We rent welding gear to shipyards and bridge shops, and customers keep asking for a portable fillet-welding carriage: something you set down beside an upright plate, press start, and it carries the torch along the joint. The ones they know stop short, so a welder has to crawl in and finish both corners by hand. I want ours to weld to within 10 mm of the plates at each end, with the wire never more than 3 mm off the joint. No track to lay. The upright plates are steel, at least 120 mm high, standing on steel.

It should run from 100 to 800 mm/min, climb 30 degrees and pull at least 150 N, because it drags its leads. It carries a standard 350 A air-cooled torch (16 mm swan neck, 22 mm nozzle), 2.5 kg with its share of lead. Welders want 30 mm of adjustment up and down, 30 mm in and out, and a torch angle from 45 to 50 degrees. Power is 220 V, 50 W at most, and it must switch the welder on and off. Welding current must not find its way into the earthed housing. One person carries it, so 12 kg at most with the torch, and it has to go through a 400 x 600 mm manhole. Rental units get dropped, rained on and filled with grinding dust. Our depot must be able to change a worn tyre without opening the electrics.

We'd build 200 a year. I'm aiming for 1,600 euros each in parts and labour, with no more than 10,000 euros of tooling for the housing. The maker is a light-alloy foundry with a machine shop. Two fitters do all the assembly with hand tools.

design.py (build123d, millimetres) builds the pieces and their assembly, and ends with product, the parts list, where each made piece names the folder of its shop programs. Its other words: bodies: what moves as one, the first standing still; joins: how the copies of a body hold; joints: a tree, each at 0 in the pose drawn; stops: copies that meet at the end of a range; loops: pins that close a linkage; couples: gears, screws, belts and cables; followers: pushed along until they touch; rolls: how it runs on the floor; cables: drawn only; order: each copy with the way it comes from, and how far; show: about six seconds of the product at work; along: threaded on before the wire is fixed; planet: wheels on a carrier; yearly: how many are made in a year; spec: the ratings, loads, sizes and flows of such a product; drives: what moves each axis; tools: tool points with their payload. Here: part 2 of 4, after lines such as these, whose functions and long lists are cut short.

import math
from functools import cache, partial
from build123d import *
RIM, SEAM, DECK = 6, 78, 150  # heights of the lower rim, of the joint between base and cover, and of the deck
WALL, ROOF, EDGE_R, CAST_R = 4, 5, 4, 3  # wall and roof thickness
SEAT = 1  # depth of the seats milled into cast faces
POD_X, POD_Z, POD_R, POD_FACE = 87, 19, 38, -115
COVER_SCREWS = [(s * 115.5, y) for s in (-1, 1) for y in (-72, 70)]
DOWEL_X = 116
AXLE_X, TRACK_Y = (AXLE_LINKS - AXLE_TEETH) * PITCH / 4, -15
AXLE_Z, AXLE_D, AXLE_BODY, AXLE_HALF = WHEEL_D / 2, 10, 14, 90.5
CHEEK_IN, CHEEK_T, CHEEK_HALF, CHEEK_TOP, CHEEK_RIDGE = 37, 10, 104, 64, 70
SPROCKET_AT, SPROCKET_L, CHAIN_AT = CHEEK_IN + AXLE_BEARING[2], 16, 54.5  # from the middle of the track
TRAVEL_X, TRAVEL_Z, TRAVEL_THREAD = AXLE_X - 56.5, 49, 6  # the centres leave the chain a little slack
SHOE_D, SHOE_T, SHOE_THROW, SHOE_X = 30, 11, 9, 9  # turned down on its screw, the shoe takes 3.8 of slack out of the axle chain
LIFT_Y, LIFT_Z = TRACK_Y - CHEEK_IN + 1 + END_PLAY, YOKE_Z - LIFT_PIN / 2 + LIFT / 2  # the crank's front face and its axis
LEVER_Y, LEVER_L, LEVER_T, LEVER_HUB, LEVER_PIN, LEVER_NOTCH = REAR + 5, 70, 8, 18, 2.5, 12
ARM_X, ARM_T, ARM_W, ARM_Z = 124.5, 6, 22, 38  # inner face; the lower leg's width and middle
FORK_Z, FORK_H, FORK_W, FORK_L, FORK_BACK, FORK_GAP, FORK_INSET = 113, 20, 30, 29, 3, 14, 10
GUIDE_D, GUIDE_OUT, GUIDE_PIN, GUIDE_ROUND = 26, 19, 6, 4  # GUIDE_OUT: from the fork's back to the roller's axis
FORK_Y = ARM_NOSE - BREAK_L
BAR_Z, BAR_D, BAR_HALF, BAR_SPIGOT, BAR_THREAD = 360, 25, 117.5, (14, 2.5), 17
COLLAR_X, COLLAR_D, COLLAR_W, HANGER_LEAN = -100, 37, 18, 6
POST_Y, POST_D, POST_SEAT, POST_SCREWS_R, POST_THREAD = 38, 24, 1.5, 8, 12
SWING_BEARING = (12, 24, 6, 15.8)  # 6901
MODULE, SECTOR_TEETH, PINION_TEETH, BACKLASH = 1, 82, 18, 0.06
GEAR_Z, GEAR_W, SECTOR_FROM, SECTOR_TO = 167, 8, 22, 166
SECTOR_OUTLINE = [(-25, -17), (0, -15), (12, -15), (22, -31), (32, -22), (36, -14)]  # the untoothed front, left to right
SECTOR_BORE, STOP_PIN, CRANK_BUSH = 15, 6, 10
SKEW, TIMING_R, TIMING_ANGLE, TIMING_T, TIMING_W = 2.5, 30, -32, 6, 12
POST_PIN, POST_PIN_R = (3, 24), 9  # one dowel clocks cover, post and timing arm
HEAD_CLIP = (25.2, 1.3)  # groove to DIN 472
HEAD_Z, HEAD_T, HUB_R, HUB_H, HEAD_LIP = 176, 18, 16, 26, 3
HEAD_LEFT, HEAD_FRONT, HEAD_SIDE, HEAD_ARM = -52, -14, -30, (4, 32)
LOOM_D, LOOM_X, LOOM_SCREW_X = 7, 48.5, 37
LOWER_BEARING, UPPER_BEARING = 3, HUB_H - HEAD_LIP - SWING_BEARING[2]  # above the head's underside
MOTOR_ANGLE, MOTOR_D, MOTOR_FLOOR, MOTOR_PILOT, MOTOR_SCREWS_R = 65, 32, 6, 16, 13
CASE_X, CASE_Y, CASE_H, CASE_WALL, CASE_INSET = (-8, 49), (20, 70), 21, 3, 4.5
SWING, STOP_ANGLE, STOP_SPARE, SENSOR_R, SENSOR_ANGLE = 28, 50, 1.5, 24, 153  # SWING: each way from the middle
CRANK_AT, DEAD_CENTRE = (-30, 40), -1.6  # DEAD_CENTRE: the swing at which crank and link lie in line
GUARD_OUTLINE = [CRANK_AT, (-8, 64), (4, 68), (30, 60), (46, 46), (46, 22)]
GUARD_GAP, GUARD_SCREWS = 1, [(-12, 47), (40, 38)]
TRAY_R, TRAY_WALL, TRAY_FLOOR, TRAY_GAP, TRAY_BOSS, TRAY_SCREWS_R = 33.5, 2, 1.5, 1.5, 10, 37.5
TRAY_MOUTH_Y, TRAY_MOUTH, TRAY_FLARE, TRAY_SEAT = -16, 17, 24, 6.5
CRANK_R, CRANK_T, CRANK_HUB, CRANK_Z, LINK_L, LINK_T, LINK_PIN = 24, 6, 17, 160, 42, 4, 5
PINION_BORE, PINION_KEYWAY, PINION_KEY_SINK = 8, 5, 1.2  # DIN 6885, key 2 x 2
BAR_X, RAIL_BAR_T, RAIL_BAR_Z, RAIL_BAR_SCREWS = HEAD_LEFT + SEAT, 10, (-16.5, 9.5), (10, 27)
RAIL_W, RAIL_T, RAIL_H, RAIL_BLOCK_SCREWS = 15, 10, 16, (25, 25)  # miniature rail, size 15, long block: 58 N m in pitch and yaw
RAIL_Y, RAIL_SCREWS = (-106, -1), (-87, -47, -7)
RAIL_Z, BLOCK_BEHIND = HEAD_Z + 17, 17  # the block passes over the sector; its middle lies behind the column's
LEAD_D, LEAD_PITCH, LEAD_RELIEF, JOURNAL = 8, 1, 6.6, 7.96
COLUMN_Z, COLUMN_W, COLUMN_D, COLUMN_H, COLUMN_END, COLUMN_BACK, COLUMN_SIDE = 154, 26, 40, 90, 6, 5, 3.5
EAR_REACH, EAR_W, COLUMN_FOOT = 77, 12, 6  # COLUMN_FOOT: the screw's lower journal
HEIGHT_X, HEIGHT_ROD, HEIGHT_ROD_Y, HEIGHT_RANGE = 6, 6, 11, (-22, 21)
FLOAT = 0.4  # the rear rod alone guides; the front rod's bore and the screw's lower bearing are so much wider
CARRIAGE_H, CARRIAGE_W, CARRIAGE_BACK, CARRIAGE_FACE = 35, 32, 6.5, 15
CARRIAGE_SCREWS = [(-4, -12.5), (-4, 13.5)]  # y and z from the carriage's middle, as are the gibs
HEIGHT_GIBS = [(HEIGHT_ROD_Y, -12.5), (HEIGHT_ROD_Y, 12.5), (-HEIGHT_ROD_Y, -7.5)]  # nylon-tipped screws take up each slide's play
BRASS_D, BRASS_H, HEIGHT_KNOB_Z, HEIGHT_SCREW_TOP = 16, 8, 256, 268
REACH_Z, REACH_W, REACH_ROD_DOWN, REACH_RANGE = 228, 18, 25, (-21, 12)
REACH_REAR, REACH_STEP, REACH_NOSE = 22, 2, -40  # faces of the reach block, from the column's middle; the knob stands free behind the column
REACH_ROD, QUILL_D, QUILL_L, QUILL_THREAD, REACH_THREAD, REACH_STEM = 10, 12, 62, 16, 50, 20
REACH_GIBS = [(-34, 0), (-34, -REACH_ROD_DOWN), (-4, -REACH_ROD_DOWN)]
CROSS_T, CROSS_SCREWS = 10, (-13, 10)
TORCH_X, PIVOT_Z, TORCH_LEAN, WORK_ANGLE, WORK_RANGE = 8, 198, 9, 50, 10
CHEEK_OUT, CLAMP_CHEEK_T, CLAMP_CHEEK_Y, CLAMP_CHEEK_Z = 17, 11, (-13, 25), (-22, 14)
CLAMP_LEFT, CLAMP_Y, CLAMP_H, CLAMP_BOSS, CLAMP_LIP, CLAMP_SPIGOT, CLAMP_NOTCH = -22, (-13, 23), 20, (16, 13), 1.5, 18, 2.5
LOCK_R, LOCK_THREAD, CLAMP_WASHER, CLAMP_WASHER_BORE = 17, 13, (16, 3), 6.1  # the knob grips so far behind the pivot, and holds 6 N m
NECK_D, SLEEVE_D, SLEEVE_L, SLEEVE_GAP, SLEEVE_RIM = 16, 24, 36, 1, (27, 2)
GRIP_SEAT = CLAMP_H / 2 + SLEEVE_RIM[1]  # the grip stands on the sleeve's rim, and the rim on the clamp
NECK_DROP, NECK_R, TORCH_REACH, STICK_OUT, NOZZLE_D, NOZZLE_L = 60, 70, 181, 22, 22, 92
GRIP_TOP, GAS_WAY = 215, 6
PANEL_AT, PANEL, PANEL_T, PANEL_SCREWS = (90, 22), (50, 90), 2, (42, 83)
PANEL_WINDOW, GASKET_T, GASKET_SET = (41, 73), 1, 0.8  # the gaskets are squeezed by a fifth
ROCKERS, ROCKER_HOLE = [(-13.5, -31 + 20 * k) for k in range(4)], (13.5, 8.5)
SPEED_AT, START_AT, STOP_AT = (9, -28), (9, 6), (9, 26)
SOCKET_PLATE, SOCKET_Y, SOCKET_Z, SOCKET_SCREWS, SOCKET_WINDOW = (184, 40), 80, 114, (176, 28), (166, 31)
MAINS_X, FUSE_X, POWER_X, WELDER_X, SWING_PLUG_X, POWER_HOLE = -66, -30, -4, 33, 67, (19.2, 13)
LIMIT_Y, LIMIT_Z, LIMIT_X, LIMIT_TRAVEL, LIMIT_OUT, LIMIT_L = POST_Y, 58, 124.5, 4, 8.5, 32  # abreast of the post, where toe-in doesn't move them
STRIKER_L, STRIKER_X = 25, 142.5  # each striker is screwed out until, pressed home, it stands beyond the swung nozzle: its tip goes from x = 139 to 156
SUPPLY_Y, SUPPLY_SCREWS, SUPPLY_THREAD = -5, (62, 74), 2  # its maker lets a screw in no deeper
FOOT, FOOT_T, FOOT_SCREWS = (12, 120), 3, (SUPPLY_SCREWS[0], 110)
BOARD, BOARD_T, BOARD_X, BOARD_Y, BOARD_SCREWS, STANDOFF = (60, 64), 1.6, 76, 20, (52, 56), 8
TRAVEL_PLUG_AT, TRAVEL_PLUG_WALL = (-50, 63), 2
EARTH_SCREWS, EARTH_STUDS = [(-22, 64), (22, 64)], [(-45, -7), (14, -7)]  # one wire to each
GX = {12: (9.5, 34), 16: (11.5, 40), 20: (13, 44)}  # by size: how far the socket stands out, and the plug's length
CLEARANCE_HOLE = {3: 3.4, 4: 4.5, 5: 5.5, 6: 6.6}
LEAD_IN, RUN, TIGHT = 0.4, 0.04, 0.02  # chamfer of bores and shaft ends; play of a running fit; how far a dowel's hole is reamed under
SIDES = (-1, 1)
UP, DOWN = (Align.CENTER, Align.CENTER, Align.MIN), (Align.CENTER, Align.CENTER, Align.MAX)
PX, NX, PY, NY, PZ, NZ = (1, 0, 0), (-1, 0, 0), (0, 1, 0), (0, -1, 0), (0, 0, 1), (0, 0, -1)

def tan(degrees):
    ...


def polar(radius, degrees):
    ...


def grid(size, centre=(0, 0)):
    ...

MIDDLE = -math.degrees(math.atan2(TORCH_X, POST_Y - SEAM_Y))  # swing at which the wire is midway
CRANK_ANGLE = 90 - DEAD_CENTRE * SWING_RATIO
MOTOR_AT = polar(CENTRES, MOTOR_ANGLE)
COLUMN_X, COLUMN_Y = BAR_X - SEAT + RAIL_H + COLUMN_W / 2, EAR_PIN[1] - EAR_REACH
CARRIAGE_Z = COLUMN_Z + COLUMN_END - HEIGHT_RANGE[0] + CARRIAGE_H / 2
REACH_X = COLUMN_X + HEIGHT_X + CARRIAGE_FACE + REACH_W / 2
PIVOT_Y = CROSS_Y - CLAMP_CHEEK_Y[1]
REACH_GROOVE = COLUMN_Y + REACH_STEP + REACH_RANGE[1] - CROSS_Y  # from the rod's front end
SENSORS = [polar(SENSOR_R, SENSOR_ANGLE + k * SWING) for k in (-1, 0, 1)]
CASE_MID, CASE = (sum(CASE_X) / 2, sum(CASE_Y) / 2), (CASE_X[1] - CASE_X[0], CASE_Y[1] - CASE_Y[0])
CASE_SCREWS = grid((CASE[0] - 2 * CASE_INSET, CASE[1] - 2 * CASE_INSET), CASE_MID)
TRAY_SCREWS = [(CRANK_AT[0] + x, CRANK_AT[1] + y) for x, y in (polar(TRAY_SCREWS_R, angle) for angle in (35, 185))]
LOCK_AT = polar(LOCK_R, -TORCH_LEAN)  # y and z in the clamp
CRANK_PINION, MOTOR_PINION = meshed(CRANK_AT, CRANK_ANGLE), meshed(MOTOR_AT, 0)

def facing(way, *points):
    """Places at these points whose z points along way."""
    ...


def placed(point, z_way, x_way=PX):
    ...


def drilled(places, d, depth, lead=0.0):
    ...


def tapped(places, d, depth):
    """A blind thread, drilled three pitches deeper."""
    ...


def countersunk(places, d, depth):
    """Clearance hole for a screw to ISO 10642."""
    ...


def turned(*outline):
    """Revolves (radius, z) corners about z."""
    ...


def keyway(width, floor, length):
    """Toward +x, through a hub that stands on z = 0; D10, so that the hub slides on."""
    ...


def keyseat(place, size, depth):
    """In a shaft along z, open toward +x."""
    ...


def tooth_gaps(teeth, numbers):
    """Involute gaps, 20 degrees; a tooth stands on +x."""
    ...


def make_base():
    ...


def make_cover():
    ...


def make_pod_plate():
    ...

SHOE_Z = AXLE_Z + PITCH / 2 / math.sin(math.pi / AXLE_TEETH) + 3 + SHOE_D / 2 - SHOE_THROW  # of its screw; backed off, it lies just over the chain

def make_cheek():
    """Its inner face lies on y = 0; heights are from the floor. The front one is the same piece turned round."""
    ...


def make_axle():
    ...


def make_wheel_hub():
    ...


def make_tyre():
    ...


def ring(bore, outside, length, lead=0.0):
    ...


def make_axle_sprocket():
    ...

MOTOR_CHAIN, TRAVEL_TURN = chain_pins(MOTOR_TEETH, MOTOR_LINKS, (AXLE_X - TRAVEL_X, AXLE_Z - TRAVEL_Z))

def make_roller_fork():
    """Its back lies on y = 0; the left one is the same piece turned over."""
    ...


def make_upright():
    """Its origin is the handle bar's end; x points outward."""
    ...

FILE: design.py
def make_timing_arm():
    """The sector is clamped to it, at the angle of the carriage's toe-in."""
    with BuildPart() as arm:
        with BuildSketch() as flat:
            Circle(POST_D / 2)
            with Locations((TIMING_R / 2, 0)):
                SlotCenterToCenter(TIMING_R, TIMING_W)
            fillet([v for v in flat.vertices() if 0 < v.X < POST_D / 2 and abs(v.Y) > 2], 6)
        extrude(amount=TIMING_T)
        drilled(facing(NZ, (0, 0, 0)), SWING_BEARING[0] + 0.02, TIMING_T, LEAD_IN)
        drilled(facing(NZ, (POST_PIN_R, 0, 0)), POST_PIN[0] + 0.02, TIMING_T)
        drilled(facing(NZ, (TIMING_R, 0, 0)), 5, TIMING_T)
    return arm.part


SECTOR_TIP = MODULE * (SECTOR_TEETH / 2 + 1)


@cache
def sector_blank():
    with BuildPart() as blank:
        with BuildSketch() as flat:
            with BuildLine():
                CenterArc((0, 0), SECTOR_TIP, SECTOR_FROM, SECTOR_TO - SECTOR_FROM)
                Polyline(polar(SECTOR_TIP, SECTOR_TO), *SECTOR_OUTLINE, polar(SECTOR_TIP, SECTOR_FROM))
            make_face()
            fillet([v for v in flat.vertices() if math.hypot(v.X, v.Y) < SECTOR_TIP - 1], 4)
            travel = SWING + STOP_SPARE - math.degrees((GEAR_W - STOP_PIN) / 2 / SENSOR_R)
            SlotArc(CenterArc((0, 0), SENSOR_R, STOP_ANGLE + MIDDLE - travel, 2 * travel, mode=Mode.PRIVATE), GEAR_W, mode=Mode.SUBTRACT)  # hard stops
            with Locations(polar(SENSOR_R, SENSOR_ANGLE + MIDDLE)):  # the three sensors look for this hole
                Circle(4, mode=Mode.SUBTRACT)
            SlotArc(CenterArc((0, 0), TIMING_R, TIMING_ANGLE - SKEW, 2 * SKEW, mode=Mode.PRIVATE), 6, mode=Mode.SUBTRACT)
        extrude(amount=GEAR_W)
        drilled(facing(NZ, (0, 0, 0)), SECTOR_BORE + 0.02, GEAR_W, LEAD_IN)
    return blank.part


def make_sector():
    step = 360 / SECTOR_TEETH
    with BuildPart() as sector:
        add(sector_blank())
        extrude(tooth_gaps(SECTOR_TEETH, range(int(SECTOR_FROM / step) - 2, int(SECTOR_TO / step) + 3)), amount=GEAR_W, dir=PZ, mode=Mode.SUBTRACT)
    return sector.part


@cache
def pinion_blank():
    with BuildPart() as blank:
        Cylinder(MODULE * (PINION_TEETH / 2 + 1), GEAR_W, align=UP)
        drilled(facing(PZ, (0, 0, GEAR_W)), PINION_BORE, GEAR_W, LEAD_IN)
    return blank.part


def make_pinion():
    """It is hobbed on a keyed arbor, so that a tooth stands over the keyway."""
    with BuildPart() as pinion:
        add(pinion_blank())
        keyway(2, PINION_KEYWAY, GEAR_W)
        extrude(tooth_gaps(PINION_TEETH, range(PINION_TEETH)), amount=GEAR_W, dir=PZ, mode=Mode.SUBTRACT)
    return pinion.part


BEARING_GAP = UPPER_BEARING - LOWER_BEARING - SWING_BEARING[2]


def make_sector_spacer():
    """It carries the bearings' clamping force past the sector, which turns on it."""
    return ring(SWING_BEARING[0] + 0.02, SECTOR_BORE - 0.02, HEAD_Z + LOWER_BEARING - GEAR_Z, 0.3)


def make_inner_spacer():
    return ring(SWING_BEARING[0] + 0.1, 15, BEARING_GAP, 0.3)


def make_outer_spacer():
    return ring(20, SWING_BEARING[1] - 0.1, BEARING_GAP, 0.3)


def make_head():
    """Its origin lies on the swing axis, in its underside."""
    with BuildPart() as head:
        with BuildSketch() as plan:
            Circle(HUB_R)
            Polygon((HEAD_SIDE, HEAD_FRONT), (0, HEAD_FRONT), (22, -5), (26, CASE_Y[0]), (CASE_X[1], CASE_Y[0]), (CASE_X[1], CASE_Y[1]), (CASE_X[0], CASE_Y[1]),
                    (CASE_X[0], CRANK_AT[1] + 11), (CRANK_AT[0] - 9, CRANK_AT[1] + 11), (HEAD_LEFT, HEAD_ARM[1]), (HEAD_LEFT, HEAD_ARM[0]), (HEAD_SIDE, HEAD_ARM[0]), align=None)
            fillet([v for v in plan.vertices() if v.X > HEAD_LEFT + 1], 5.5)
        extrude(amount=HEAD_T)
        Cylinder(HUB_R, HUB_H, align=UP)
        under = facing(NZ, (0, 0, 0))
        drilled(under, SWING_BEARING[1], HUB_H - HEAD_LIP, LEAD_IN)
        drilled(under, 20, HUB_H)
        with Locations((0, 0, LOWER_BEARING)):
            Cylinder(HEAD_CLIP[0] / 2, HEAD_CLIP[1], align=DOWN, mode=Mode.SUBTRACT)
        drilled(facing(NZ, (*CRANK_AT, 0)), CRANK_BUSH, HEAD_T, LEAD_IN)
        drilled(facing(PZ, (*MOTOR_AT, HEAD_T)), MOTOR_D + 2, HEAD_T - MOTOR_FLOOR)
        drilled(facing(NZ, (*MOTOR_AT, 0)), MOTOR_PILOT, MOTOR_FLOOR, LEAD_IN)
        countersunk(facing(NZ, *[(x, y, 0) for x, y in grid(polar(2 * MOTOR_SCREWS_R, 45), MOTOR_AT)]), 3, MOTOR_FLOOR)
        drilled(facing(NZ, (*polar(SENSOR_R, STOP_ANGLE), 0)), STOP_PIN - TIGHT, 10, LEAD_IN)
        drilled(facing(PZ, *[(x, y, HEAD_T) for x, y in SENSORS]), 5, HEAD_T)  # M5 x 0.5
        tapped(facing(PZ, *[(x, y, HEAD_T) for x, y in CASE_SCREWS]), 3, 10)
        tapped(facing(NZ, *[(x, y, 0) for x, y in GUARD_SCREWS]), 3, 6)
        tapped(facing(NX, *[(HEAD_LEFT, y, HEAD_T / 2) for y in RAIL_BAR_SCREWS]), 5, 12.5)
        tapped(facing(PY, (LOOM_SCREW_X, CASE_Y[1], HEAD_T / 2)), 4, 7)
    return head.part


def make_gear_guard():
    """It hangs under the head, keeps fingers and leads out of both meshes, and roofs the crank."""
    with BuildPart() as guard:
        with BuildSketch() as flat:
            Polygon(*reversed(GUARD_OUTLINE), align=None)
            with Locations(CRANK_AT):
                Circle(TRAY_R)
            with Locations(*TRAY_SCREWS):
                Circle(TRAY_BOSS / 2)
            Circle(SECTOR_TIP + GUARD_GAP, mode=Mode.SUBTRACT)
            with Locations(CRANK_AT, MOTOR_AT):
                Circle(MODULE * (PINION_TEETH / 2 + 1) + GUARD_GAP, mode=Mode.SUBTRACT)
            fillet([v for v in flat.vertices() if math.hypot(v.X, v.Y) < SECTOR_TIP + GUARD_GAP + 0.01], 1.5)
        extrude(amount=-GEAR_W)
        countersunk(facing(NZ, *[(x, y, -GEAR_W) for x, y in GUARD_SCREWS]), 3, GEAR_W)
        drilled(facing(NZ, *[(x, y, -GEAR_W) for x, y in TRAY_SCREWS]), 3, GEAR_W)
    return guard.part


def tray_plan(inset):
    """Round the crank, and narrowing to the mouth through which the column's ear slides."""
    r, (x, y), mouth = TRAY_R - inset, CRANK_AT, TRAY_MOUTH / 2 + TRAY_WALL - inset
    out, down = polar(r, TRAY_FLARE)
    with Locations(CRANK_AT):
        Circle(r)
    Polygon((x - mouth, TRAY_MOUTH_Y), (x + mouth, TRAY_MOUTH_Y), (x + out, y - down), (x, y), (x - out, y - down), align=None)


def make_crank_guard():
    """A tray that shuts crank and link in; its origin lies on the swing axis, in its underside."""
    low = DECK + TRAY_GAP
    with BuildPart() as tray:
        with BuildSketch():
            tray_plan(0)
        extrude(amount=GEAR_Z - 0.7 - low)
        with Locations(*TRAY_SCREWS):
            Cylinder(TRAY_BOSS / 2, HEAD_Z - GEAR_W - low, align=UP)
        with BuildSketch(Plane.XY.offset(TRAY_FLOOR)):
            tray_plan(TRAY_WALL)
        extrude(amount=HEAD_Z - low, mode=Mode.SUBTRACT)
        Cylinder(POST_D / 2 + TRAY_GAP, HEAD_Z - low, align=UP, mode=Mode.SUBTRACT)
        drilled(facing(NZ, *[(x, y, 0) for x, y in TRAY_SCREWS]), CLEARANCE_HOLE[3], HEAD_Z - low)
        drilled(facing(NZ, *[(x, y, 0) for x, y in TRAY_SCREWS]), 6.5, TRAY_SEAT)
    return tray.part


def make_motor_case():
    """Covers the gearbox; its origin lies on the swing axis."""
    with BuildPart() as case:
        with BuildSketch():
            with Locations(CASE_MID):
                RectangleRounded(*CASE, 5.5)
        extrude(amount=CASE_H)
        with BuildSketch() as hollow:
            with Locations(CASE_MID):
                Rectangle(CASE[0] - 2 * CASE_WALL, CASE[1] - 2 * CASE_WALL)
            with Locations(*CASE_SCREWS):
                Circle(CASE_INSET, mode=Mode.SUBTRACT)
            fillet(hollow.vertices(), 3.2)
        extrude(amount=CASE_H - CASE_WALL, mode=Mode.SUBTRACT)
        drilled(facing(PZ, (*MOTOR_AT, CASE_H)), MOTOR_D + 1, CASE_WALL)
        drilled(facing(PZ, *[(x, y, CASE_H) for x, y in CASE_SCREWS]), CLEARANCE_HOLE[3], CASE_H)
    return case.part


SWING_SHAFT_OUT = HEAD_Z + MOTOR_FLOOR - GEAR_Z  # from the motor's face to the pinion's underside


def make_swing_motor():
    """The face lies on z = 0, the shaft points down."""
    r = MOTOR_D / 2
    with BuildPart() as motor:
        turned((0, -2), (MOTOR_PILOT / 2 - 0.02, -2), (MOTOR_PILOT / 2 - 0.02, 0), (r, 0), (r, 36), (r - 0.5, 36), (r - 0.5, 77), (r - 1, 77), (r - 1, 78), (r - 0.5, 78), (r - 0.5, 88), (r - 2.5, 90), (0, 90))
        drilled(facing(NZ, (0, 0, -2)), 10.1, 12)
        drilled(facing(NZ, *[(x, y, 0) for x, y in grid(polar(2 * MOTOR_SCREWS_R, 45))]), 3, 6)
    return motor.part


def make_swing_shaft():
    r, end = (PINION_BORE - RUN / 2) / 2, -SWING_SHAFT_OUT
    with BuildPart() as shaft:
        turned((0, 9), (5, 9), (5, end + GEAR_W), (r, end + GEAR_W), (r, end), (3, end), (3, end - 0.75), (r, end - 0.75), (r, end - 2), (r - LEAD_IN, end - 2 - LEAD_IN), (0, end - 2 - LEAD_IN))
        keyseat((PINION_BORE / 2, 0, end + GEAR_W / 2), (2, 7), PINION_KEY_SINK)
    return shaft.part


CRANKSHAFT_L, CRANK_KEY, CRANK_KEY_AT = HEAD_Z + HEAD_T + 1.15 - CRANK_Z, (2, 12), 7.5


def make_crankshaft():
    r = (PINION_BORE - RUN / 2) / 2
    with BuildPart() as shaft:
        turned((0, 0), (r - LEAD_IN, 0), (r, LEAD_IN), (r, CRANKSHAFT_L), (6.5, CRANKSHAFT_L), (6.5, CRANKSHAFT_L + 1.6), (6, CRANKSHAFT_L + 2.1), (0, CRANKSHAFT_L + 2.1))
        keyseat((PINION_BORE / 2, 0, CRANK_KEY_AT), CRANK_KEY, PINION_KEY_SINK)
    return shaft.part


def make_crank():
    """The keyway lies on +x; the arm is timed from it. Its pinion is meshed with the middle sensor over the sector's hole and the arm pointing straight back: a tooth out shows as 20 degrees."""
    turn = CRANK_ANGLE - CRANK_PINION
    with BuildPart() as crank:
        with BuildSketch() as plan:
            Circle(CRANK_HUB / 2)
            with Locations(Rot(0, 0, turn) * Pos(CRANK_R / 2, 0)):
                SlotCenterToCenter(CRANK_R, 10)
            fillet([v for v in plan.vertices() if abs(math.hypot(v.X, v.Y) - CRANK_HUB / 2) < 0.01 and v.X > 0 and abs(v.Y) > 2], 6)
        extrude(amount=CRANK_T)
        Cylinder(7, GEAR_Z - CRANK_Z, align=UP)  # the pinion sits on this boss
        drilled(facing(PZ, (0, 0, GEAR_Z - CRANK_Z)), PINION_BORE, GEAR_Z - CRANK_Z, LEAD_IN)
        keyway(2, PINION_KEYWAY, GEAR_Z - CRANK_Z)
        drilled(facing(PZ, (*polar(CRANK_R, turn), CRANK_T)), 4, CRANK_T)
        drilled(facing(NX, (-CRANK_HUB / 2, 0, CRANK_T / 2)), 3, 6)
    return crank.part


def make_link():
    with BuildPart() as link:
        with BuildSketch():
            with Locations((LINK_L / 2, 0)):
                SlotCenterToCenter(LINK_L, 11)
        extrude(amount=LINK_T)
        drilled(facing(PZ, (0, 0, LINK_T), (LINK_L, 0, LINK_T)), LINK_PIN, LINK_T, LEAD_IN)
    return link.part


def make_link_screw():
    r, head = (LINK_PIN - RUN) / 2, LINK_T + 0.2
    with BuildPart() as screw:
        turned((0, -5.5), (1.6, -5.5), (2, -5.1), (2, 0), (r, 0), (r, head), (4.5, head), (4.5, head + 1.8), (0, head + 1.8))
        socket(head + 1.8, 2.5, 2)
    return screw.part


def make_rail_bar():
    """Its inner face lies on x = 0; y is from the swing axis, z from the rail's middle line."""
    head_top = HEAD_Z + HEAD_T - RAIL_Z
    with BuildPart() as bar:
        with Locations((0, RAIL_Y[0], RAIL_BAR_Z[0])):
            Box(RAIL_BAR_T, HEAD_ARM[1] - RAIL_Y[0], RAIL_BAR_Z[1] - RAIL_BAR_Z[0], align=(Align.MAX, Align.MIN, Align.MIN))
        with BuildSketch(Plane.YZ):  # seats for the rail and for the head
            with Locations((HEAD_ARM[0], 0)):
                RectangleRounded(-2 * RAIL_Y[0], RAIL_W + 0.1, 3.2, align=(Align.MAX, Align.CENTER))
            with Locations((HEAD_ARM[0] - 10, head_top)):
                Rectangle(2 * HEAD_ARM[1], 2 * HEAD_T, align=(Align.MIN, Align.MAX))
        extrude(amount=-SEAT, mode=Mode.SUBTRACT)
        drilled(facing(PX, *[(0, y, 0) for y in RAIL_SCREWS]), 3, RAIL_BAR_T)
        drilled(facing(PX, *[(0, y, head_top - HEAD_T / 2) for y in RAIL_BAR_SCREWS]), CLEARANCE_HOLE[5], RAIL_BAR_T)
    return bar.part


def rail_section(play):
    w, n = RAIL_W / 2 + play, 6.3 + play
    half = [(w, -play), (w, 4.5), (n, 5.8), (n, 6.8), (w, 8), (w, RAIL_T + play)]
    with BuildSketch(Plane.YZ, mode=Mode.PRIVATE) as section:
        Polygon(*half, *[(-y, z) for y, z in reversed(half)], align=None)
    return section.sketch


def make_rail():
    """x is from the swing axis."""
    with BuildPart() as rail:
        extrude(Pos(RAIL_Y[0], 0, 0) * rail_section(0), amount=RAIL_Y[1] - RAIL_Y[0], dir=PX)
        holes = facing(PZ, *[(x, 0, RAIL_T) for x in RAIL_SCREWS])
        drilled(holes, 3.5, RAIL_T)
        drilled(holes, 6, 4.5)
    return rail.part


def make_rail_block():
    with BuildPart() as block:
        with Locations((0, 0, 4)):
            Box(43.4, 32, RAIL_H - 4, align=UP)
            Box(58.8, 31, RAIL_H - 4.6, align=UP)  # end caps
        extrude(rail_section(0.05), amount=30, both=True, mode=Mode.SUBTRACT)
        drilled(facing(PZ, *[(x, y, RAIL_H) for x, y in grid(RAIL_BLOCK_SCREWS)]), 3, 4)
    return block.part


def make_loom_clip():
    """Closed, on z = 0; the leads run along y, and the screw lies toward +x."""
    r, screw = LOOM_D / 2 + 1.2, LOOM_X - LOOM_SCREW_X
    with BuildPart() as clip:
        with BuildSketch(Plane.XZ):
            Rectangle(screw + 5, 2.4, align=(Align.MIN, Align.MIN))
            with Locations((0, r)):
                Circle(r)
                Circle(LOOM_D / 2, mode=Mode.SUBTRACT)
        extrude(amount=5, both=True)
        drilled(facing(PZ, (screw, 0, 2.4)), 4.4, 2.4)
    return clip.part


def make_sensor():
    """Its face lies on z = 0."""
    with BuildPart() as sensor:
        turned((0, 0), (2.5, 0), (2.5, 23), (1.8, 23), (1.8, 25), (0, 25))
    return sensor.part


# Hand slides

def make_column():
    """Its origin is the middle of its foot."""
    ear_x, ear_z, rail_z = CRANK_AT[0] - COLUMN_X, CRANK_Z - COLUMN_Z, RAIL_Z - COLUMN_Z
    with BuildPart() as column:
        Box(COLUMN_W, COLUMN_D, COLUMN_H, align=UP)
        with Locations((-COLUMN_W / 2, 0, ear_z)):
            Box(EAR_W, EAR_REACH + 5.5, CRANK_T, align=Align.MIN)
        with Locations((-COLUMN_W / 2, 0, rail_z)):  # flange for the rail's block
            Box(COLUMN_BACK, BLOCK_BEHIND + RAIL_BLOCK_SCREWS[0] / 2 + 5, 33, align=(Align.MIN, Align.MIN, Align.CENTER))
        fillet([e for e in column.edges().filter_by(Axis.X) if abs(e.center().Y - COLUMN_D / 2) < 0.01 and 1 < e.center().Z < COLUMN_H - 1], 5.2)
        with BuildSketch(Plane.YZ.offset(COLUMN_W / 2)):
            with Locations((0, COLUMN_H / 2)):
                RectangleRounded(COLUMN_D - 2 * COLUMN_SIDE, COLUMN_H - 2 * COLUMN_END, 3.2)
        extrude(amount=COLUMN_BACK - COLUMN_W, mode=Mode.SUBTRACT)
        countersunk(facing(PX, *[(COLUMN_BACK - COLUMN_W / 2, y, z) for y, z in grid(RAIL_BLOCK_SCREWS, (BLOCK_BEHIND, rail_z))]), 3, COLUMN_BACK)
        drilled(facing(PZ, *[(HEIGHT_X, s * HEIGHT_ROD_Y, COLUMN_H) for s in SIDES]), HEIGHT_ROD - TIGHT, COLUMN_H, LEAD_IN)
        drilled(facing(PZ, (HEIGHT_X, 0, COLUMN_H)), LEAD_D, COLUMN_END, LEAD_IN)
        drilled(facing(PZ, (HEIGHT_X, 0, COLUMN_END)), COLUMN_FOOT + FLOAT, COLUMN_END)
        drilled(facing(PZ, (ear_x, EAR_REACH, ear_z + CRANK_T)), 4, CRANK_T)
    return column.part


def make_carriage():
    """It is its own nut; its origin lies on the screw. The front rod bears on the back of its wider bore, where the gib holds it."""
    top = CARRIAGE_H / 2
    with BuildPart() as carriage:
        with BuildSketch(Plane.YZ.offset(-CARRIAGE_BACK)):
            RectangleRounded(CARRIAGE_W, CARRIAGE_H, 3)
        extrude(amount=CARRIAGE_BACK + CARRIAGE_FACE)
        drilled(facing(PZ, (0, HEIGHT_ROD_Y, top)), HEIGHT_ROD + 0.03, CARRIAGE_H, LEAD_IN)
        drilled(facing(PZ, (FLOAT / 2 - 0.02, -HEIGHT_ROD_Y, top)), HEIGHT_ROD + FLOAT, CARRIAGE_H, LEAD_IN)
        drilled(facing(PZ, (0, 0, top)), LEAD_D, CARRIAGE_H)  # M8 x 1
        tapped(facing(PX, *[(CARRIAGE_FACE, y, z) for y, z in CARRIAGE_SCREWS]), 4, 8.1)
        drilled(facing(PX, *[(CARRIAGE_FACE, y, z) for y, z in HEIGHT_GIBS]), 4, CARRIAGE_FACE - 1)
    return carriage.part


HEIGHT_THREAD = (COLUMN_END + 0.5, COLUMN_H - COLUMN_END - 2.5)


def make_height_screw():
    """z = 0 is the column's foot."""
    (low, high), top, foot, r = HEIGHT_THREAD, HEIGHT_SCREW_TOP - COLUMN_Z, (COLUMN_FOOT - RUN) / 2, JOURNAL / 2
    with BuildPart() as screw:
        turned((0, -2.3), (foot - LEAD_IN, -2.3), (foot, -1.9), (foot, -0.8), (2.5, -0.8), (2.5, -0.05), (foot, -0.05), (foot, low), (LEAD_D / 2 - 0.7, low), (LEAD_D / 2, low + 0.7), (LEAD_D / 2, high),
               (LEAD_RELIEF / 2, high), (LEAD_RELIEF / 2, high + 2.5), (r, high + 2.5), (r, top - LEAD_IN), (r - LEAD_IN, top), (0, top))
    return screw.part


def make_brass_collar():
    with BuildPart() as collar:
        Cylinder(BRASS_D / 2, BRASS_H, align=UP)
        chamfer(collar.edges().filter_by(GeomType.CIRCLE).sort_by(Axis.Z)[-1], 0.8)
        drilled(facing(NZ, (0, 0, 0)), LEAD_D, BRASS_H, LEAD_IN)
        drilled(facing(PY, (0, BRASS_D / 2, BRASS_H / 2)), 4, 6)
    return collar.part


def make_height_knob():
    with BuildPart() as knob:
        with BuildSketch(Plane.XY.offset(10)) as star:
            Circle(17.5)
            with PolarLocations(20, 8):
                Circle(4.5, mode=Mode.SUBTRACT)
            fillet(star.vertices(), 2)
        extrude(amount=9)
        with Locations((0, 0, 19 - 60)):
            Sphere(60, mode=Mode.INTERSECT)
        turned((0, 0), (7, 0), (7, 8), (10, 10), (0, 10))
        drilled(facing(NZ, (0, 0, 0)), LEAD_D, HEIGHT_SCREW_TOP - HEIGHT_KNOB_Z)
        drilled(facing(PY, (0, 7, 4)), 4, 6)
    return knob.part


def make_reach_block():
    """Its origin lies on the quill's axis, abreast of the column's middle."""
    r, middle = REACH_W / 2, CARRIAGE_Z - REACH_Z
    foot, chin = middle - CARRIAGE_H / 2, -REACH_ROD_DOWN - 8
    with BuildPart() as block:
        with BuildSketch(Plane.YZ.offset(-r)) as outline:
            Polygon((REACH_NOSE, chin), (-24, chin), (-14, foot), (REACH_STEP, foot), (REACH_STEP, -r), (REACH_REAR, -r), (REACH_REAR, r), (REACH_NOSE, r), align=None)
            fillet([v for v in outline.vertices() if REACH_NOSE < v.X < REACH_REAR], 5.2)
        extrude(amount=REACH_W)
        drilled(facing(PY, (0, REACH_REAR, 0)) + facing(NY, (0, REACH_NOSE, 0)), QUILL_D, REACH_REAR - REACH_NOSE, LEAD_IN)
        drilled(facing(NY, (0, REACH_NOSE, -REACH_ROD_DOWN)), REACH_ROD, REACH_STEP - REACH_NOSE, LEAD_IN)
        countersunk(facing(PX, *[(r, y, middle + z) for y, z in CARRIAGE_SCREWS]), 4, REACH_W)
        drilled(facing(PX, (r, HEIGHT_GIBS[2][0], middle + HEIGHT_GIBS[2][1])), CLEARANCE_HOLE[3], REACH_W)  # for the key of the gib behind it
        drilled(facing(PX, *[(r, y, z) for y, z in REACH_GIBS]), 4, r)
    return block.part


def make_gib_screw():
    """Its nylon tip ends on z = 0."""
    with BuildPart() as screw:
        turned((0, 0), (1, 0), (1, 1), (1.6, 1), (2, 1.4), (2, 5), (0, 5))
        socket(5, 2, 2)
    return screw.part


def make_reach_rod():
    r, end = (REACH_ROD - 0.05) / 2, REACH_GROOVE + 3  # groove to DIN 471
    with BuildPart() as rod:
        turned((0, 0), (r - LEAD_IN, 0), (r, LEAD_IN), (r, REACH_GROOVE), (4.8, REACH_GROOVE), (4.8, REACH_GROOVE + 1.1), (r, REACH_GROOVE + 1.1), (r, end - LEAD_IN), (r - LEAD_IN, end), (0, end))
    return rod.part


def make_quill():
    with BuildPart() as quill:
        Cylinder((QUILL_D - RUN) / 2, QUILL_L, align=UP)
        chamfer(quill.edges().filter_by(GeomType.CIRCLE), LEAD_IN)
        drilled(facing(PZ, (0, 0, QUILL_L)), LEAD_D, QUILL_THREAD)  # M8 x 1
        drilled(facing(NZ, (0, 0, 0)), LEAD_D + 0.4, QUILL_L - QUILL_THREAD)
    return quill.part


def make_reach_screw():
    """z = 0 is the thrust face; the thread points to -z."""
    r, end = JOURNAL / 2, -4.5 - REACH_THREAD
    with BuildPart() as screw:
        turned((0, end), (LEAD_D / 2 - 0.7, end), (LEAD_D / 2, end + 0.7), (LEAD_D / 2, -4.5), (LEAD_RELIEF / 2, -4.5), (LEAD_RELIEF / 2, -2), (5.5, -2), (5.5, 0), (r, 0), (r, REACH_STEM - LEAD_IN), (r - LEAD_IN, REACH_STEM), (0, REACH_STEM))
    return screw.part


def fluted(d, height, flutes):
    with BuildSketch(mode=Mode.PRIVATE) as grip:
        Circle(d / 2)
        with PolarLocations(d / 2 + 0.5, flutes, 180 / flutes):
            Circle(1.4, mode=Mode.SUBTRACT)
    extrude(grip.sketch, amount=height)


def make_reach_knob():
    with BuildPart() as knob:
        fluted(20, 14, 10)
        drilled(facing(NZ, (0, 0, 0)), LEAD_D, 12.5)
        drilled(facing(PX, (10, 0, 6)), 4, 8)
    return knob.part


def make_crosspiece():
    """Its origin lies on the quill's axis, in its front face."""
    left, right, pivot, rod = -12, TORCH_X + CHEEK_OUT + CLAMP_CHEEK_T - REACH_X, PIVOT_Z - REACH_Z, -REACH_ROD_DOWN
    with BuildPart() as piece:
        with BuildSketch(Plane.XZ) as outline:
            Polygon((left, rod - 9), (2, rod - 9), (right - 14, pivot - 19), (right, pivot - 19), (right, pivot + 15), (8, 9), (left, 9), align=None)
            fillet(outline.vertices(), 5.2)
        extrude(amount=-CROSS_T)
        drilled(facing(PY, (0, CROSS_T, 0)), QUILL_D, CROSS_T, LEAD_IN)
        drilled(facing(PY, (0, CROSS_T, rod)), REACH_ROD, CROSS_T, LEAD_IN)
        drilled(facing(NX, (left, CROSS_T / 2, 0), (left, CROSS_T / 2, rod)), 4, 8)
        countersunk(facing(PY, *[(right - CLAMP_CHEEK_T / 2, CROSS_T, pivot + z) for z in CROSS_SCREWS]), 4, CROSS_T)
    return piece.part


# Clamp and torch

def make_clamp_cheek():
    """Its origin is the pivot, in its inner face."""
    (front, back), (low, top) = CLAMP_CHEEK_Y, CLAMP_CHEEK_Z
    lock_way = CenterArc((0, 0), LOCK_R, -WORK_RANGE, 2 * WORK_RANGE)
    with BuildPart() as cheek:
        with BuildSketch(Plane.YZ):
            Polygon((front, low), (4, low), (back, low + 4), (back, top), (front, top), align=None)
            SlotArc(lock_way, CLEARANCE_HOLE[6], mode=Mode.SUBTRACT)
        extrude(amount=CLAMP_CHEEK_T)
        drilled(facing(NX, (0, 0, 0)), CLAMP_SPIGOT, CLAMP_CHEEK_T, LEAD_IN)
        drilled(facing(PZ, (CLAMP_CHEEK_T / 2, 0, top)), 5, top - 7)
        tapped(facing(PY, *[(CLAMP_CHEEK_T / 2, back, z) for z in CROSS_SCREWS]), 4, 7.5)
    return cheek.part


def make_clamp():
    """Its origin is the pivot, on the torch's axis, which is z."""
    r, spigot = SLEEVE_D / 2, CLAMP_CHEEK_T - 1
    with BuildPart() as clamp:
        with BuildSketch(Plane.YZ.offset(CLAMP_LEFT)):
            with Locations((sum(CLAMP_Y) / 2, 0)):
                RectangleRounded(CLAMP_Y[1] - CLAMP_Y[0], CLAMP_H, 3)
        extrude(amount=CHEEK_OUT - CLAMP_LEFT)
        with Locations(*facing(NX, (CLAMP_LEFT, 0, 0))):
            Cylinder(CLAMP_BOSS[0] / 2, CLAMP_BOSS[1], align=UP)
        with Locations(*facing(PX, (CHEEK_OUT, 0, 0))):
            Cylinder((CLAMP_SPIGOT - 0.06) / 2, spigot, align=UP)
        with BuildSketch(Plane.XY.offset(-CLAMP_H / 2)):  # the torch goes in from the front and is pushed behind the lip
            with Locations((-CLAMP_LIP / 2 - 0.15, 0)):
                SlotCenterToCenter(CLAMP_LIP + 0.3, SLEEVE_D)
            with Locations((-CLAMP_LIP - 0.15, 0)):
                Rectangle(SLEEVE_D + 0.3, SLEEVE_D, align=(Align.CENTER, Align.MAX))
        extrude(amount=CLAMP_H, mode=Mode.SUBTRACT)
        with BuildSketch(Plane.YZ.offset(CHEEK_OUT + CLAMP_NOTCH)):  # the stop screw runs in this notch
            with Locations(Rot(0, 0, -TORCH_LEAN) * Pos(0, 5.3)):
                RectangleRounded(8, 12, 1.6, align=(Align.CENTER, Align.MIN))
        extrude(amount=spigot, mode=Mode.SUBTRACT)
        drilled(facing(NX, (CLAMP_LEFT - CLAMP_BOSS[1], 0, 0)), 5, CLAMP_BOSS[1] - CLAMP_LEFT - r)
        tapped(facing(PX, (CHEEK_OUT, *LOCK_AT)), 6, LOCK_THREAD)
    return clamp.part


@cache
def sleeve_blank():
    with BuildPart() as blank:
        Cylinder(SLEEVE_D / 2, SLEEVE_L, align=UP)
        with Locations((0, 0, SLEEVE_L)):
            Cylinder(SLEEVE_RIM[0] / 2, SLEEVE_RIM[1], align=DOWN)
        ends = blank.edges().filter_by(GeomType.CIRCLE).group_by(Axis.Z)
        chamfer(ends[0] + ends[-1], LEAD_IN)
        drilled(facing(NZ, (0, 0, 0)), NECK_D, SLEEVE_L, LEAD_IN)
    return blank.part


def make_sleeve():
    """One of two half shells that insulate the torch. They are laid round the neck of a complete torch, and the wing screw closes them on it."""
    with BuildPart() as sleeve:
        add(sleeve_blank())
        split(bisect_by=Plane.YZ.offset(SLEEVE_GAP / 2))
    return sleeve.part


def make_clamp_washer():
    """It bridges the cheek's slot and sits close on the stud, so that both faces of the cheek hold."""
    return ring(CLAMP_WASHER_BORE, *CLAMP_WASHER)


def make_angle_knob():
    """The grip stands on z = 0, with hub and stud below."""
    with BuildPart() as knob:
        fluted(28, 8, 16)
        turned((0, -26.5), (3, -26.5), (3, -1.5), (6, -1.5), (6, 0), (0, 0))
    return knob.part


def make_wing_screw():
    with BuildPart() as screw:
        turned((0, -25), (2, -25), (2.5, -24.5), (2.5, 0), (5.5, 0), (4.5, 6.5), (0, 6.5))
        with BuildSketch(Plane.XZ):
            with Locations((-8.5, 8.5), (8.5, 8.5)):
                Circle(4.5)
            Polygon((-4, 1), (4, 1), (10, 6), (-10, 6), align=None)
        extrude(amount=1.4, both=True)
    return screw.part


NECK_BEND = 90 - WORK_ANGLE + TORCH_LEAN
NECK_TURN = NECK_R * tan(NECK_BEND / 2)
NECK_END = TORCH_REACH - STICK_OUT - NOZZLE_L  # from the neck's knee to the nozzle
NOZZLE_PLACE = Pos(0, 0, -NECK_DROP) * Rot(-NECK_BEND, 0, 0) * Pos(0, 0, -NECK_END)

def make_torch_neck():
    """Swan neck with its contact tip; the origin is the clamp's pivot."""
    with BuildPart() as neck:
        with BuildLine(Plane.YZ):
            Line((0, GRIP_SEAT), (0, NECK_TURN - NECK_DROP))
            bend = JernArc((0, NECK_TURN - NECK_DROP), (0, -1), NECK_R, -NECK_BEND)
            Line(bend @ 1, bend @ 1 + (bend % 1) * (NECK_END - NECK_TURN))
        with BuildSketch(Plane.XY.offset(GRIP_SEAT)):
            Circle(NECK_D / 2)
            Circle(GAS_WAY / 2, mode=Mode.SUBTRACT)
        sweep()
        with Locations((0, 0, GRIP_SEAT)):
            add(ring(GAS_WAY, 12, 14))
        with Locations(NOZZLE_PLACE):
            Cylinder(7, 14, align=DOWN)
            Cylinder(5, 40, align=DOWN)  # gas diffuser
            Cylinder(3.5, NOZZLE_L - 2, align=DOWN)
            Cylinder(GAS_WAY / 2, 30, align=DOWN, mode=Mode.SUBTRACT)
            Cylinder(0.7, NOZZLE_L, align=DOWN, mode=Mode.SUBTRACT)
            with Locations((0, 0, -24)):
                Cylinder(2, 12, rotation=(0, 90, 0), mode=Mode.SUBTRACT)
    return neck.part


def make_nozzle():
    r = NOZZLE_D / 2
    with BuildPart() as nozzle:
        turned((7, 0), (r - 1, 0), (r, -1), (r, -14), (r - 0.6, -14), (r - 0.6, -16), (r, -16), (r, -NOZZLE_L + 1), (r - 1, -NOZZLE_L), (8.5, -NOZZLE_L), (8.5, -14), (7, -14))
    return nozzle.part


def make_torch_grip():
    low = GRIP_SEAT
    ribs = [p for z in range(158, GRIP_TOP - 6, 8) for p in ((9.5, z), (8.7, z + 1), (8.7, z + 2.5), (9.5, z + 3.5))]  # kink guard
    with BuildPart() as grip:
        with BuildSketch(Plane.XZ):
            with BuildLine():
                Spline((13, low), (16.5, 22), (19.5, 40), (20.5, 58), (19, 74), (15.5, 86), (14.5, 105), (14, 146))
                Polyline((14, 146), (12.5, 150), (9.5, 152), *ribs, (9.5, GRIP_TOP - 2), (7.5, GRIP_TOP), (GAS_WAY / 2, GRIP_TOP), (GAS_WAY / 2, low + 15), (6, low + 15), (6, low), (13, low))
            make_face()
        revolve(axis=Axis.Z)
    return grip.part


# Electrics

def make_panel():
    with BuildPart() as panel:
        with BuildSketch():
            RectangleRounded(*PANEL, 3)
            with Locations(*grid(PANEL_SCREWS)):
                Circle(CLEARANCE_HOLE[3] / 2, mode=Mode.SUBTRACT)
            with Locations(*ROCKERS):
                Rectangle(*ROCKER_HOLE, mode=Mode.SUBTRACT)
            with Locations(START_AT, STOP_AT):
                Circle(12.2 / 2, mode=Mode.SUBTRACT)
            with Locations(SPEED_AT):
                Circle(7.3 / 2, mode=Mode.SUBTRACT)
        extrude(amount=PANEL_T)
    return panel.part


def make_socket_plate():
    with BuildPart() as plate:
        with BuildSketch():
            RectangleRounded(*SOCKET_PLATE, 5)
            with Locations(*grid(SOCKET_SCREWS)):
                Circle(CLEARANCE_HOLE[3] / 2, mode=Mode.SUBTRACT)
            for x, d in ((MAINS_X, 20), (FUSE_X, 12), (WELDER_X, 16), (SWING_PLUG_X, 20)):  # mains inlet, fuse holder, GX16, GX20
                with Locations((x, 0)):
                    Circle(d / 2 + 0.1, mode=Mode.SUBTRACT)
            with Locations(*EARTH_STUDS):
                Circle(CLEARANCE_HOLE[5] / 2, mode=Mode.SUBTRACT)
            with Locations((POWER_X, 0)):
                Rectangle(*POWER_HOLE, mode=Mode.SUBTRACT)
        extrude(amount=PANEL_T)
    return plate.part


def gasket(size, corner, window, offset, screws):
    with BuildPart() as frame:
        with BuildSketch():
            RectangleRounded(*size, corner)
            with Locations((offset, 0)):
                RectangleRounded(*window, corner + 0.3, mode=Mode.SUBTRACT)
            with Locations(*grid(screws)):
                Circle(CLEARANCE_HOLE[3] / 2, mode=Mode.SUBTRACT)
        extrude(amount=GASKET_T)
    return frame.part


def make_panel_gasket():
    return gasket(PANEL, 3, PANEL_WINDOW, -1, PANEL_SCREWS)


def make_socket_gasket():
    return gasket(SOCKET_PLATE, 5, SOCKET_WINDOW, 0, SOCKET_SCREWS)


def make_board():
    """Both boards are lacquered against dust and damp."""
    with BuildPart() as board:
        with BuildSketch():
            Rectangle(*BOARD)
            with Locations(*grid(BOARD_SCREWS)):
                Circle(1.6, mode=Mode.SUBTRACT)
        extrude(amount=BOARD_T)
    return board.part


def make_driver_board():
    return make_board()


def make_logic_board():
    return make_board()


def make_supply():
    """The terminals are at +y."""
    with BuildPart() as supply:
        Box(82, 99, 1.5, align=UP)
        with Locations((0, -8.5, 0)):
            Box(82, 82, 30, align=UP)
        with Locations((-14, 40, 0)):
            Box(49, 15, 17, align=UP)
            with GridLocations(9.5, 1, 6, 1):
                Box(1.5, 15, 25, align=UP)
        with Locations((0, -8.5, 30)):
            with GridLocations(12, 12, 6, 6):
                Cylinder(3, 1, align=DOWN, mode=Mode.SUBTRACT)
        with Locations(*grid(SUPPLY_SCREWS)):
            Cylinder(3, 6, align=UP)
        drilled(facing(NZ, *[(x, y, 0) for x, y in grid(SUPPLY_SCREWS)]), 3, SUPPLY_THREAD + 1)
    return supply.part


def make_supply_foot():
    """With two of these under it, the supply is changed from above."""
    with BuildPart() as foot:
        with BuildSketch():
            RectangleRounded(*FOOT, 3)
            with Locations(*[(0, s * FOOT_SCREWS[1] / 2) for s in SIDES]):
                Circle(CLEARANCE_HOLE[3] / 2, mode=Mode.SUBTRACT)
        extrude(amount=FOOT_T)
        countersunk(facing(NZ, *[(0, s * SUPPLY_SCREWS[1] / 2, 0) for s in SIDES]), 3, FOOT_T)
    return foot.part


def make_rocker(hole, bezel):
    """Snap-in switch; the panel's face is z = 0."""
    with BuildPart() as switch:
        Box(hole[0] + bezel, hole[1] + 2, 1.5, align=UP)
        Box(hole[0] - 0.2, hole[1] - 0.2, 11, align=DOWN)
        with BuildSketch(Plane.XZ):
            Polygon((-hole[0] / 2 + 1.5, 1.5), (hole[0] / 2 - 1.5, 1.5), (hole[0] / 2 - 1.5, 4), (0, 2.5), (-hole[0] / 2 + 1.5, 2.2), align=None)
            Polygon((-hole[0] / 2 - 0.4, -PANEL_T), (-hole[0] / 2 + 0.2, -7), (hole[0] / 2 - 0.2, -7), (hole[0] / 2 + 0.4, -PANEL_T), align=None)  # catches
        extrude(amount=hole[1] / 2 - 1.5, both=True)
        with Locations((-2.5, 0, -11), (2.5, 0, -11)):
            Box(0.6, 3.6, 5, align=DOWN)
    return switch.part


def make_button_body():
    with BuildPart() as body:
        turned((0, -18), (5.2, -18), (5.2, -12), (6, -12), (6, 0), (7, 0), (7, 1), (6.5, 1.5), (4.6, 1.5), (4.6, -4), (0, -4))
        with Locations((-2.5, 0, -18), (2.5, 0, -18)):
            Box(0.6, 2.8, 5, align=DOWN)
    return body.part


def make_button_cap():
    with BuildPart() as cap:
        turned((0, -2.5), (4.55, -2.5), (4.55, 3), (6.5, 3), (6.5, 4.5), (4.5, 6), (0, 6.4))
    return cap.part


def make_speed_pot():
    """The panel's back is z = 0."""
    with BuildPart() as pot:
        turned((0, -8.5), (8.25, -8.5), (8.25, 0), (3.5, 0), (3.5, 7), (3.05, 7), (3.05, -4), (0, -4))
        with Locations((0, 7, -3)):
            Box(13, 10, 1.5, align=(Align.CENTER, Align.MIN, Align.CENTER))
    return pot.part


def make_speed_spindle():
    with BuildPart() as spindle:
        turned((0, -4), (3, -4), (3, 14.5), (2.5, 15), (0, 15))
    return spindle.part


def make_speed_knob():
    with BuildPart() as knob:
        fluted(15, 17, 12)
        turned((0, 0), (10, 0), (10, 1.5), (7.5, 4), (0, 4))
        drilled(facing(NZ, (0, 0, 0)), 12, 2.5)
        drilled(facing(NZ, (0, 0, 0)), 6, 14)
        with Locations((0, -4, 17)):
            Box(0.8, 6, 1, mode=Mode.SUBTRACT)
    return knob.part


def make_limit_body():
    """The spot face is z = 0."""
    with BuildPart() as body:
        with BuildSketch():
            RegularPolygon(7, 6, major_radius=False)
        extrude(amount=4)
        turned((0, -LIMIT_L), (5.2, -LIMIT_L), (5.2, -10), (6, -10), (6, 0), (0, 0))
        drilled(facing(PZ, (0, 0, 4)), 8.1, 4 + STRIKER_L + LIMIT_TRAVEL - LIMIT_OUT)
    return body.part


def make_limit_plunger():
    with BuildPart() as plunger:
        with Locations((0, 0, LIMIT_OUT)):
            Cylinder(4, STRIKER_L, align=DOWN)
        drilled(facing(PZ, (0, 0, LIMIT_OUT)), 5, STRIKER_L - 1.5)
    return plunger.part


def make_socket(size, pins):
    """GX panel socket; the panel's back is z = 0."""
    r, (front, _) = size / 2, GX[size]
    with BuildPart() as shell:
        turned((0, 4 - front), (r, 4 - front), (r, -2.5), (r + 1.5, -2.5), (r + 1.5, 0), (r, 0), (r, front), (r - 1.4, front), (r - 1.4, 1), (0, 1))
        with Locations((0, 0, -0.5)), PolarLocations(r / 2, pins):
            Cylinder(min(r / 8, r / 2 / pins), 2 * front)
        with Locations((0, r - 1.4, 1)):  # key
            Box(2, 1.2, front - 1, align=UP)
    return shell.part


def make_plug(size, pins):
    """GX cable plug as it sits on its socket."""
    r, (front, end) = size / 2, GX[size]
    with BuildPart() as plug:
        turned((0, 1), (r - 1.55, 1), (r - 1.55, front), (r, front), (r, 5), (r + 1.5, 5), (r + 1.5, front + 2.5), (r + 0.5, front + 2.5), (r + 0.5, end - 13), (0.7 * r, end - 7), (0.7 * r, end), (0, end))
        with Locations((0, 0, 1)):
            with PolarLocations(r / 2, pins):
                Cylinder(min(r / 8, r / 2 / pins) + 0.03, front - 1, align=UP, mode=Mode.SUBTRACT)
        with Locations((0, r - 1.6, 1)):
            Box(2.2, 1, front - 1, align=UP, mode=Mode.SUBTRACT)
    return plug.part


INLET_PINS = {"earth": (*polar(5, 0), 14), "neutral": (*polar(5, 120), 10), "live": (*polar(5, 240), 10)}  # x, y and tip: the earth makes first and breaks last
INLET_BACK, COUPLER_END = 20, 60


def make_mains_inlet():
    """All insulating, with shrouded pins; the panel's face is z = 0."""
    with BuildPart() as inlet:
        turned((0, 4 - INLET_BACK), (8.5, 4 - INLET_BACK), (8.5, -9), (10, -9), (10, 0), (13, 0), (13, 3), (11, 3), (11, 17), (9, 17), (9, 2), (0, 2))
        for x, y, tip in INLET_PINS.values():
            with Locations((x, y, tip)):
                Cylinder(0.9, tip + INLET_BACK, align=DOWN)
        with Locations((0, 9, 2)):  # key
            Box(2, 2, 15, align=UP)
    return inlet.part


def make_mains_coupler():
    """As it sits on the inlet."""
    with BuildPart() as coupler:
        turned((0, 2), (8.85, 2), (8.85, 17), (11, 17), (11, 7), (14, 7), (14, 22), (12, 22), (12, 44), (9, 49), (9, COUPLER_END), (0, COUPLER_END))
        drilled(facing(NZ, *[(x, y, 2) for x, y, _ in INLET_PINS.values()]), 1.86, 13)
        with Locations((0, 8.4, 2)):
            Box(2.2, 1, 15, align=UP, mode=Mode.SUBTRACT)
    return coupler.part


def make_fuse_holder():
    """The panel's face is z = 0."""
    with BuildPart() as holder:
        turned((0, -26), (1.5, -26), (1.5, -22), (5.2, -22), (5.2, -10), (6, -10), (6, 0), (7.5, 0), (7.5, 2.5), (6, 2.5), (6, 9), (0, 9))
    return holder.part


def make_grommet(hole, bore, wall):
    r, lip = hole / 2, hole / 15
    with BuildPart() as grommet:
        turned((bore / 2, 1.5), (r + 1.5, 1.5), (r + 1.5, 0), (r, 0), (r, -wall), (r + lip, -wall), (r - lip, -wall - 2), (bore / 2, -wall - 2))
    return grommet.part


def make_earth_tag():
    with BuildPart() as tag:
        add(ring(5.3, 9.5, 0.8))
        with Locations((3, 0, 0)):
            Box(8, 4, 0.8, align=(Align.MIN, Align.CENTER, Align.MIN))
        with Locations(*facing(PX, (9, 0, 2.2))):
            Cylinder(2.2, 9, align=UP)
    return tag.part


# Standard parts

def socket(top, flats, depth):
    with BuildSketch(Plane.XY.offset(top), mode=Mode.PRIVATE) as hexagon:
        RegularPolygon(flats / 2, 6, major_radius=False)
    extrude(hexagon.sketch, amount=-depth, mode=Mode.SUBTRACT)


@cache
def make_screw(standard, d, length):
    r, tip = d / 2, [(0, -length), (0.38 * d, -length), (d / 2, 0.12 * d - length)]
    head, top, flats = {
        "ISO4762": ([(r, 0), (cap := {3: 2.75, 4: 3.5, 5: 4.25}.get(d, 0), 0), (cap, 0.9 * d), (0.9 * cap, d)], d, {3: 2.5, 4: 3, 5: 4}),
        "ISO7380": ([(r, 0), (rim := {8: 7}.get(d, 0.95 * d), 0), (rim, 0.08 * d), (0.86 * rim, 0.26 * d), (0.66 * rim, 0.44 * d), (0.45 * rim, 0.55 * d)], 0.55 * d, {3: 2, 4: 2.5, 5: 3, 8: 5}),
        "ISO10642": ([(r, -0.62 * d), (1.12 * d, 0)], 0, {3: 2, 4: 2.5, 6: 4}),
        "ISO4026": ([(r, 0)], 0, {3: 1.5, 4: 2, 5: 2.5}),
    }[standard]
    with BuildPart() as screw:
        turned(*tip, *head, (0, top))
        socket(top, flats[d], 0.4 * d)
    return screw.part


@cache
def make_nut(d, flats, height):
    with BuildPart() as nut:
        with BuildSketch():
            RegularPolygon(flats / 2, 6, major_radius=False)
            Circle(d / 2, mode=Mode.SUBTRACT)
        extrude(amount=height)
    return nut.part


def make_bolt(d, length, flats, head):
    with BuildPart() as bolt:
        with BuildSketch():
            RegularPolygon(flats / 2, 6, major_radius=False)
        extrude(amount=head)
        turned((0, -length), (0.38 * d, -length), (d / 2, 0.12 * d - length), (d / 2, 0), (0, 0))
    return bolt.part


def make_spring_pin(d, length):
    """About its middle."""
    with BuildPart() as pin:
        Cylinder(d / 2, length)
        Cylinder(0.3 * d, length, mode=Mode.SUBTRACT)
        Box(0.12 * d, d, length, align=(Align.CENTER, Align.MAX, Align.CENTER), mode=Mode.SUBTRACT)
    return pin.part


def make_standoff():
    with BuildPart() as standoff:
        add(make_nut(3, 5.5, STANDOFF))
        Cylinder(1.5, 2, align=UP)
        Cylinder(1.5, 6, align=DOWN)
    return standoff.part


def make_dowel(d, length):
    with BuildPart() as dowel:
        Cylinder(d / 2, length, align=UP)
        chamfer(dowel.edges().filter_by(GeomType.CIRCLE), 0.3)
    return dowel.part


def make_key(width, length):
    """It lies along z with its floor on x = 0."""
    with BuildPart() as key:
        with BuildSketch(Plane.YZ):
            SlotOverall(length, width, rotation=90)
        extrude(amount=width)
    return key.part


def make_inner_ring(bearing):
    return ring(bearing[0], bearing[3], bearing[2], 0.3)


def make_outer_ring(bearing):
    return ring(bearing[3] + 0.6, bearing[1], bearing[2])


def make_bush(bore, outside, length, flange, thick):
    """The flange seats on z = 0."""
    with BuildPart() as bush:
        turned((bore / 2, thick), (flange / 2, thick), (flange / 2, 0), (outside / 2, 0), (outside / 2, thick - length + 0.3), (outside / 2 - 0.3, thick - length), (bore / 2, thick - length))
    return bush.part


def make_clip(inside, outside, thick, gap):
    """Circlip or E-clip, open toward -y."""
    with BuildPart() as clip:
        add(ring(inside, outside, thick))
        Box(gap, outside, thick, align=(Align.CENTER, Align.MAX, Align.MIN), mode=Mode.SUBTRACT)
    return clip.part


# Places that many copies share

AXLES = [(s * AXLE_X, TRACK_Y, AXLE_Z) for s in SIDES]
MOTOR_FACE = Vector(TRAVEL_X, TRACK_Y + CHEEK_IN, TRAVEL_Z)
TRAVEL_FLAT = Rot(0, -TRAVEL_TURN, 0) * Pos(1, 0, 0)
MOTOR_SPROCKET = placed((TRAVEL_X, TRACK_Y + CHAIN_AT, TRAVEL_Z), PY, TRAVEL_FLAT.position)
MAGNET_CRANK, LEVER = placed((0, LIFT_Y, LIFT_Z), PY, NZ), placed((0, LEVER_Y, LIFT_Z), PY)
SHOE = placed((SHOE_X, TRACK_Y - CHEEK_IN - CHEEK_T, SHOE_Z), NY, NZ)
GUIDES = [(s * (ARM_X + ARM_T / 2 - FORK_INSET), FORK_Y - GUIDE_OUT, FORK_Z) for s in SIDES]
HANGER_WAY = Vector(0, *polar(1, 90 + HANGER_LEAN))
COLLAR = placed((COLLAR_X, 0, BAR_Z), HANGER_WAY)
SWING_AXIS = Pos(0, POST_Y, 0)
SWING_MOTOR = SWING_AXIS * Pos(*MOTOR_AT) * Rot(0, 0, MOTOR_PINION)
CRANKSHAFT = SWING_AXIS * Pos(*CRANK_AT) * Rot(0, 0, CRANK_PINION)
HEAD_TOP, RAIL_X = HEAD_Z + HEAD_T, BAR_X - SEAT
LOOM_CLIP = placed((LOOM_X, POST_Y + CASE_Y[1], HEAD_Z + HEAD_T / 2), PY, NX)
HEIGHT_AXIS = Pos(COLUMN_X + HEIGHT_X, COLUMN_Y, 0)
REACH_AXIS = placed((REACH_X, COLUMN_Y + REACH_REAR, REACH_Z), PY)
CLAMP = Pos(TORCH_X, PIVOT_Y, PIVOT_Z) * Rot(TORCH_LEAN, 0, 0)
PANEL_FACE = Pos(*PANEL_AT, DECK - SEAT + GASKET_SET + PANEL_T)
BOARD_TOP = SEAM + STANDOFF + BOARD_T
SOCKETS = {"welder": (16, 2), "head": (20, 15), "travel": (12, 5)}  # size and pins: no plug fits another's socket
TRAVEL_SOCKET = placed((*TRAVEL_PLUG_AT, SEAM), NZ)


def on_axle(x, side, out):
    """On an axle, looking outward, so far from the middle of the track; x points to the key."""
    return placed((x * AXLE_X, TRACK_Y + side * out, AXLE_Z), (0, side, 0), PZ)


def on_sockets(x, out=0.0):
    return placed((x, SOCKET_Y + GASKET_SET + out, SOCKET_Z), PY)


EARTHS = [*[Pos(x, y, SEAM) for x, y in EARTH_SCREWS], *[on_sockets(x) * placed((0, y, 0), NZ, PY) for x, y in EARTH_STUDS]]  # x points along the tag


if __name__ == "__main__":
    corners = [(x, side) for x in SIDES for side in SIDES]  # left front, left rear, right front, right rear
    boards = [spot for s in SIDES for spot in grid(BOARD_SCREWS, (s * BOARD_X, BOARD_Y))]
    swing_bearings = [SWING_AXIS * Pos(0, 0, HEAD_Z + z) for z in (LOWER_BEARING, UPPER_BEARING)]
    cap, button, flat, grub = (partial(make_screw, standard) for standard in ("ISO4762", "ISO7380", "ISO10642", "ISO4026"))
    axle, hub, tyre, sprocket, cheek = make_axle(), make_wheel_hub(), make_tyre(), make_axle_sprocket(), make_cheek()
    pinion, link_screw, upright, fork = make_pinion(), make_link_screw(), make_upright(), make_roller_fork()
    shaft_clip, pin_clip, sintered_bush = make_clip(9.6, 13.2, 1, 2.4), make_clip(5, 11, 0.7, 4.1), make_bush(8, 12, 8, 16, 2)
    button_body, button_cap, washer, gib = make_button_body(), make_button_cap(), ring(5.3, 10, 1), make_gib_screw()
    assembly = Compound(children=[
        Location() * make_base(),  # Base-1
        Pos(0, 0, SEAM) * make_cover(),  # Cover-1
        *[Pos(s * DOWEL_X, 0, SEAM - ROOF) * make_dowel(4, 10) for s in SIDES],  # Cover dowel
        *[p * cap(5, 16) for p in facing(NZ, *[(x, y, SEAM - ROOF + SEAT) for x, y in COVER_SCREWS])],  # Cover screw
        *[placed((s * POD_X, POD_FACE, 0), NY) * make_pod_plate() for s in SIDES],  # Pod plate
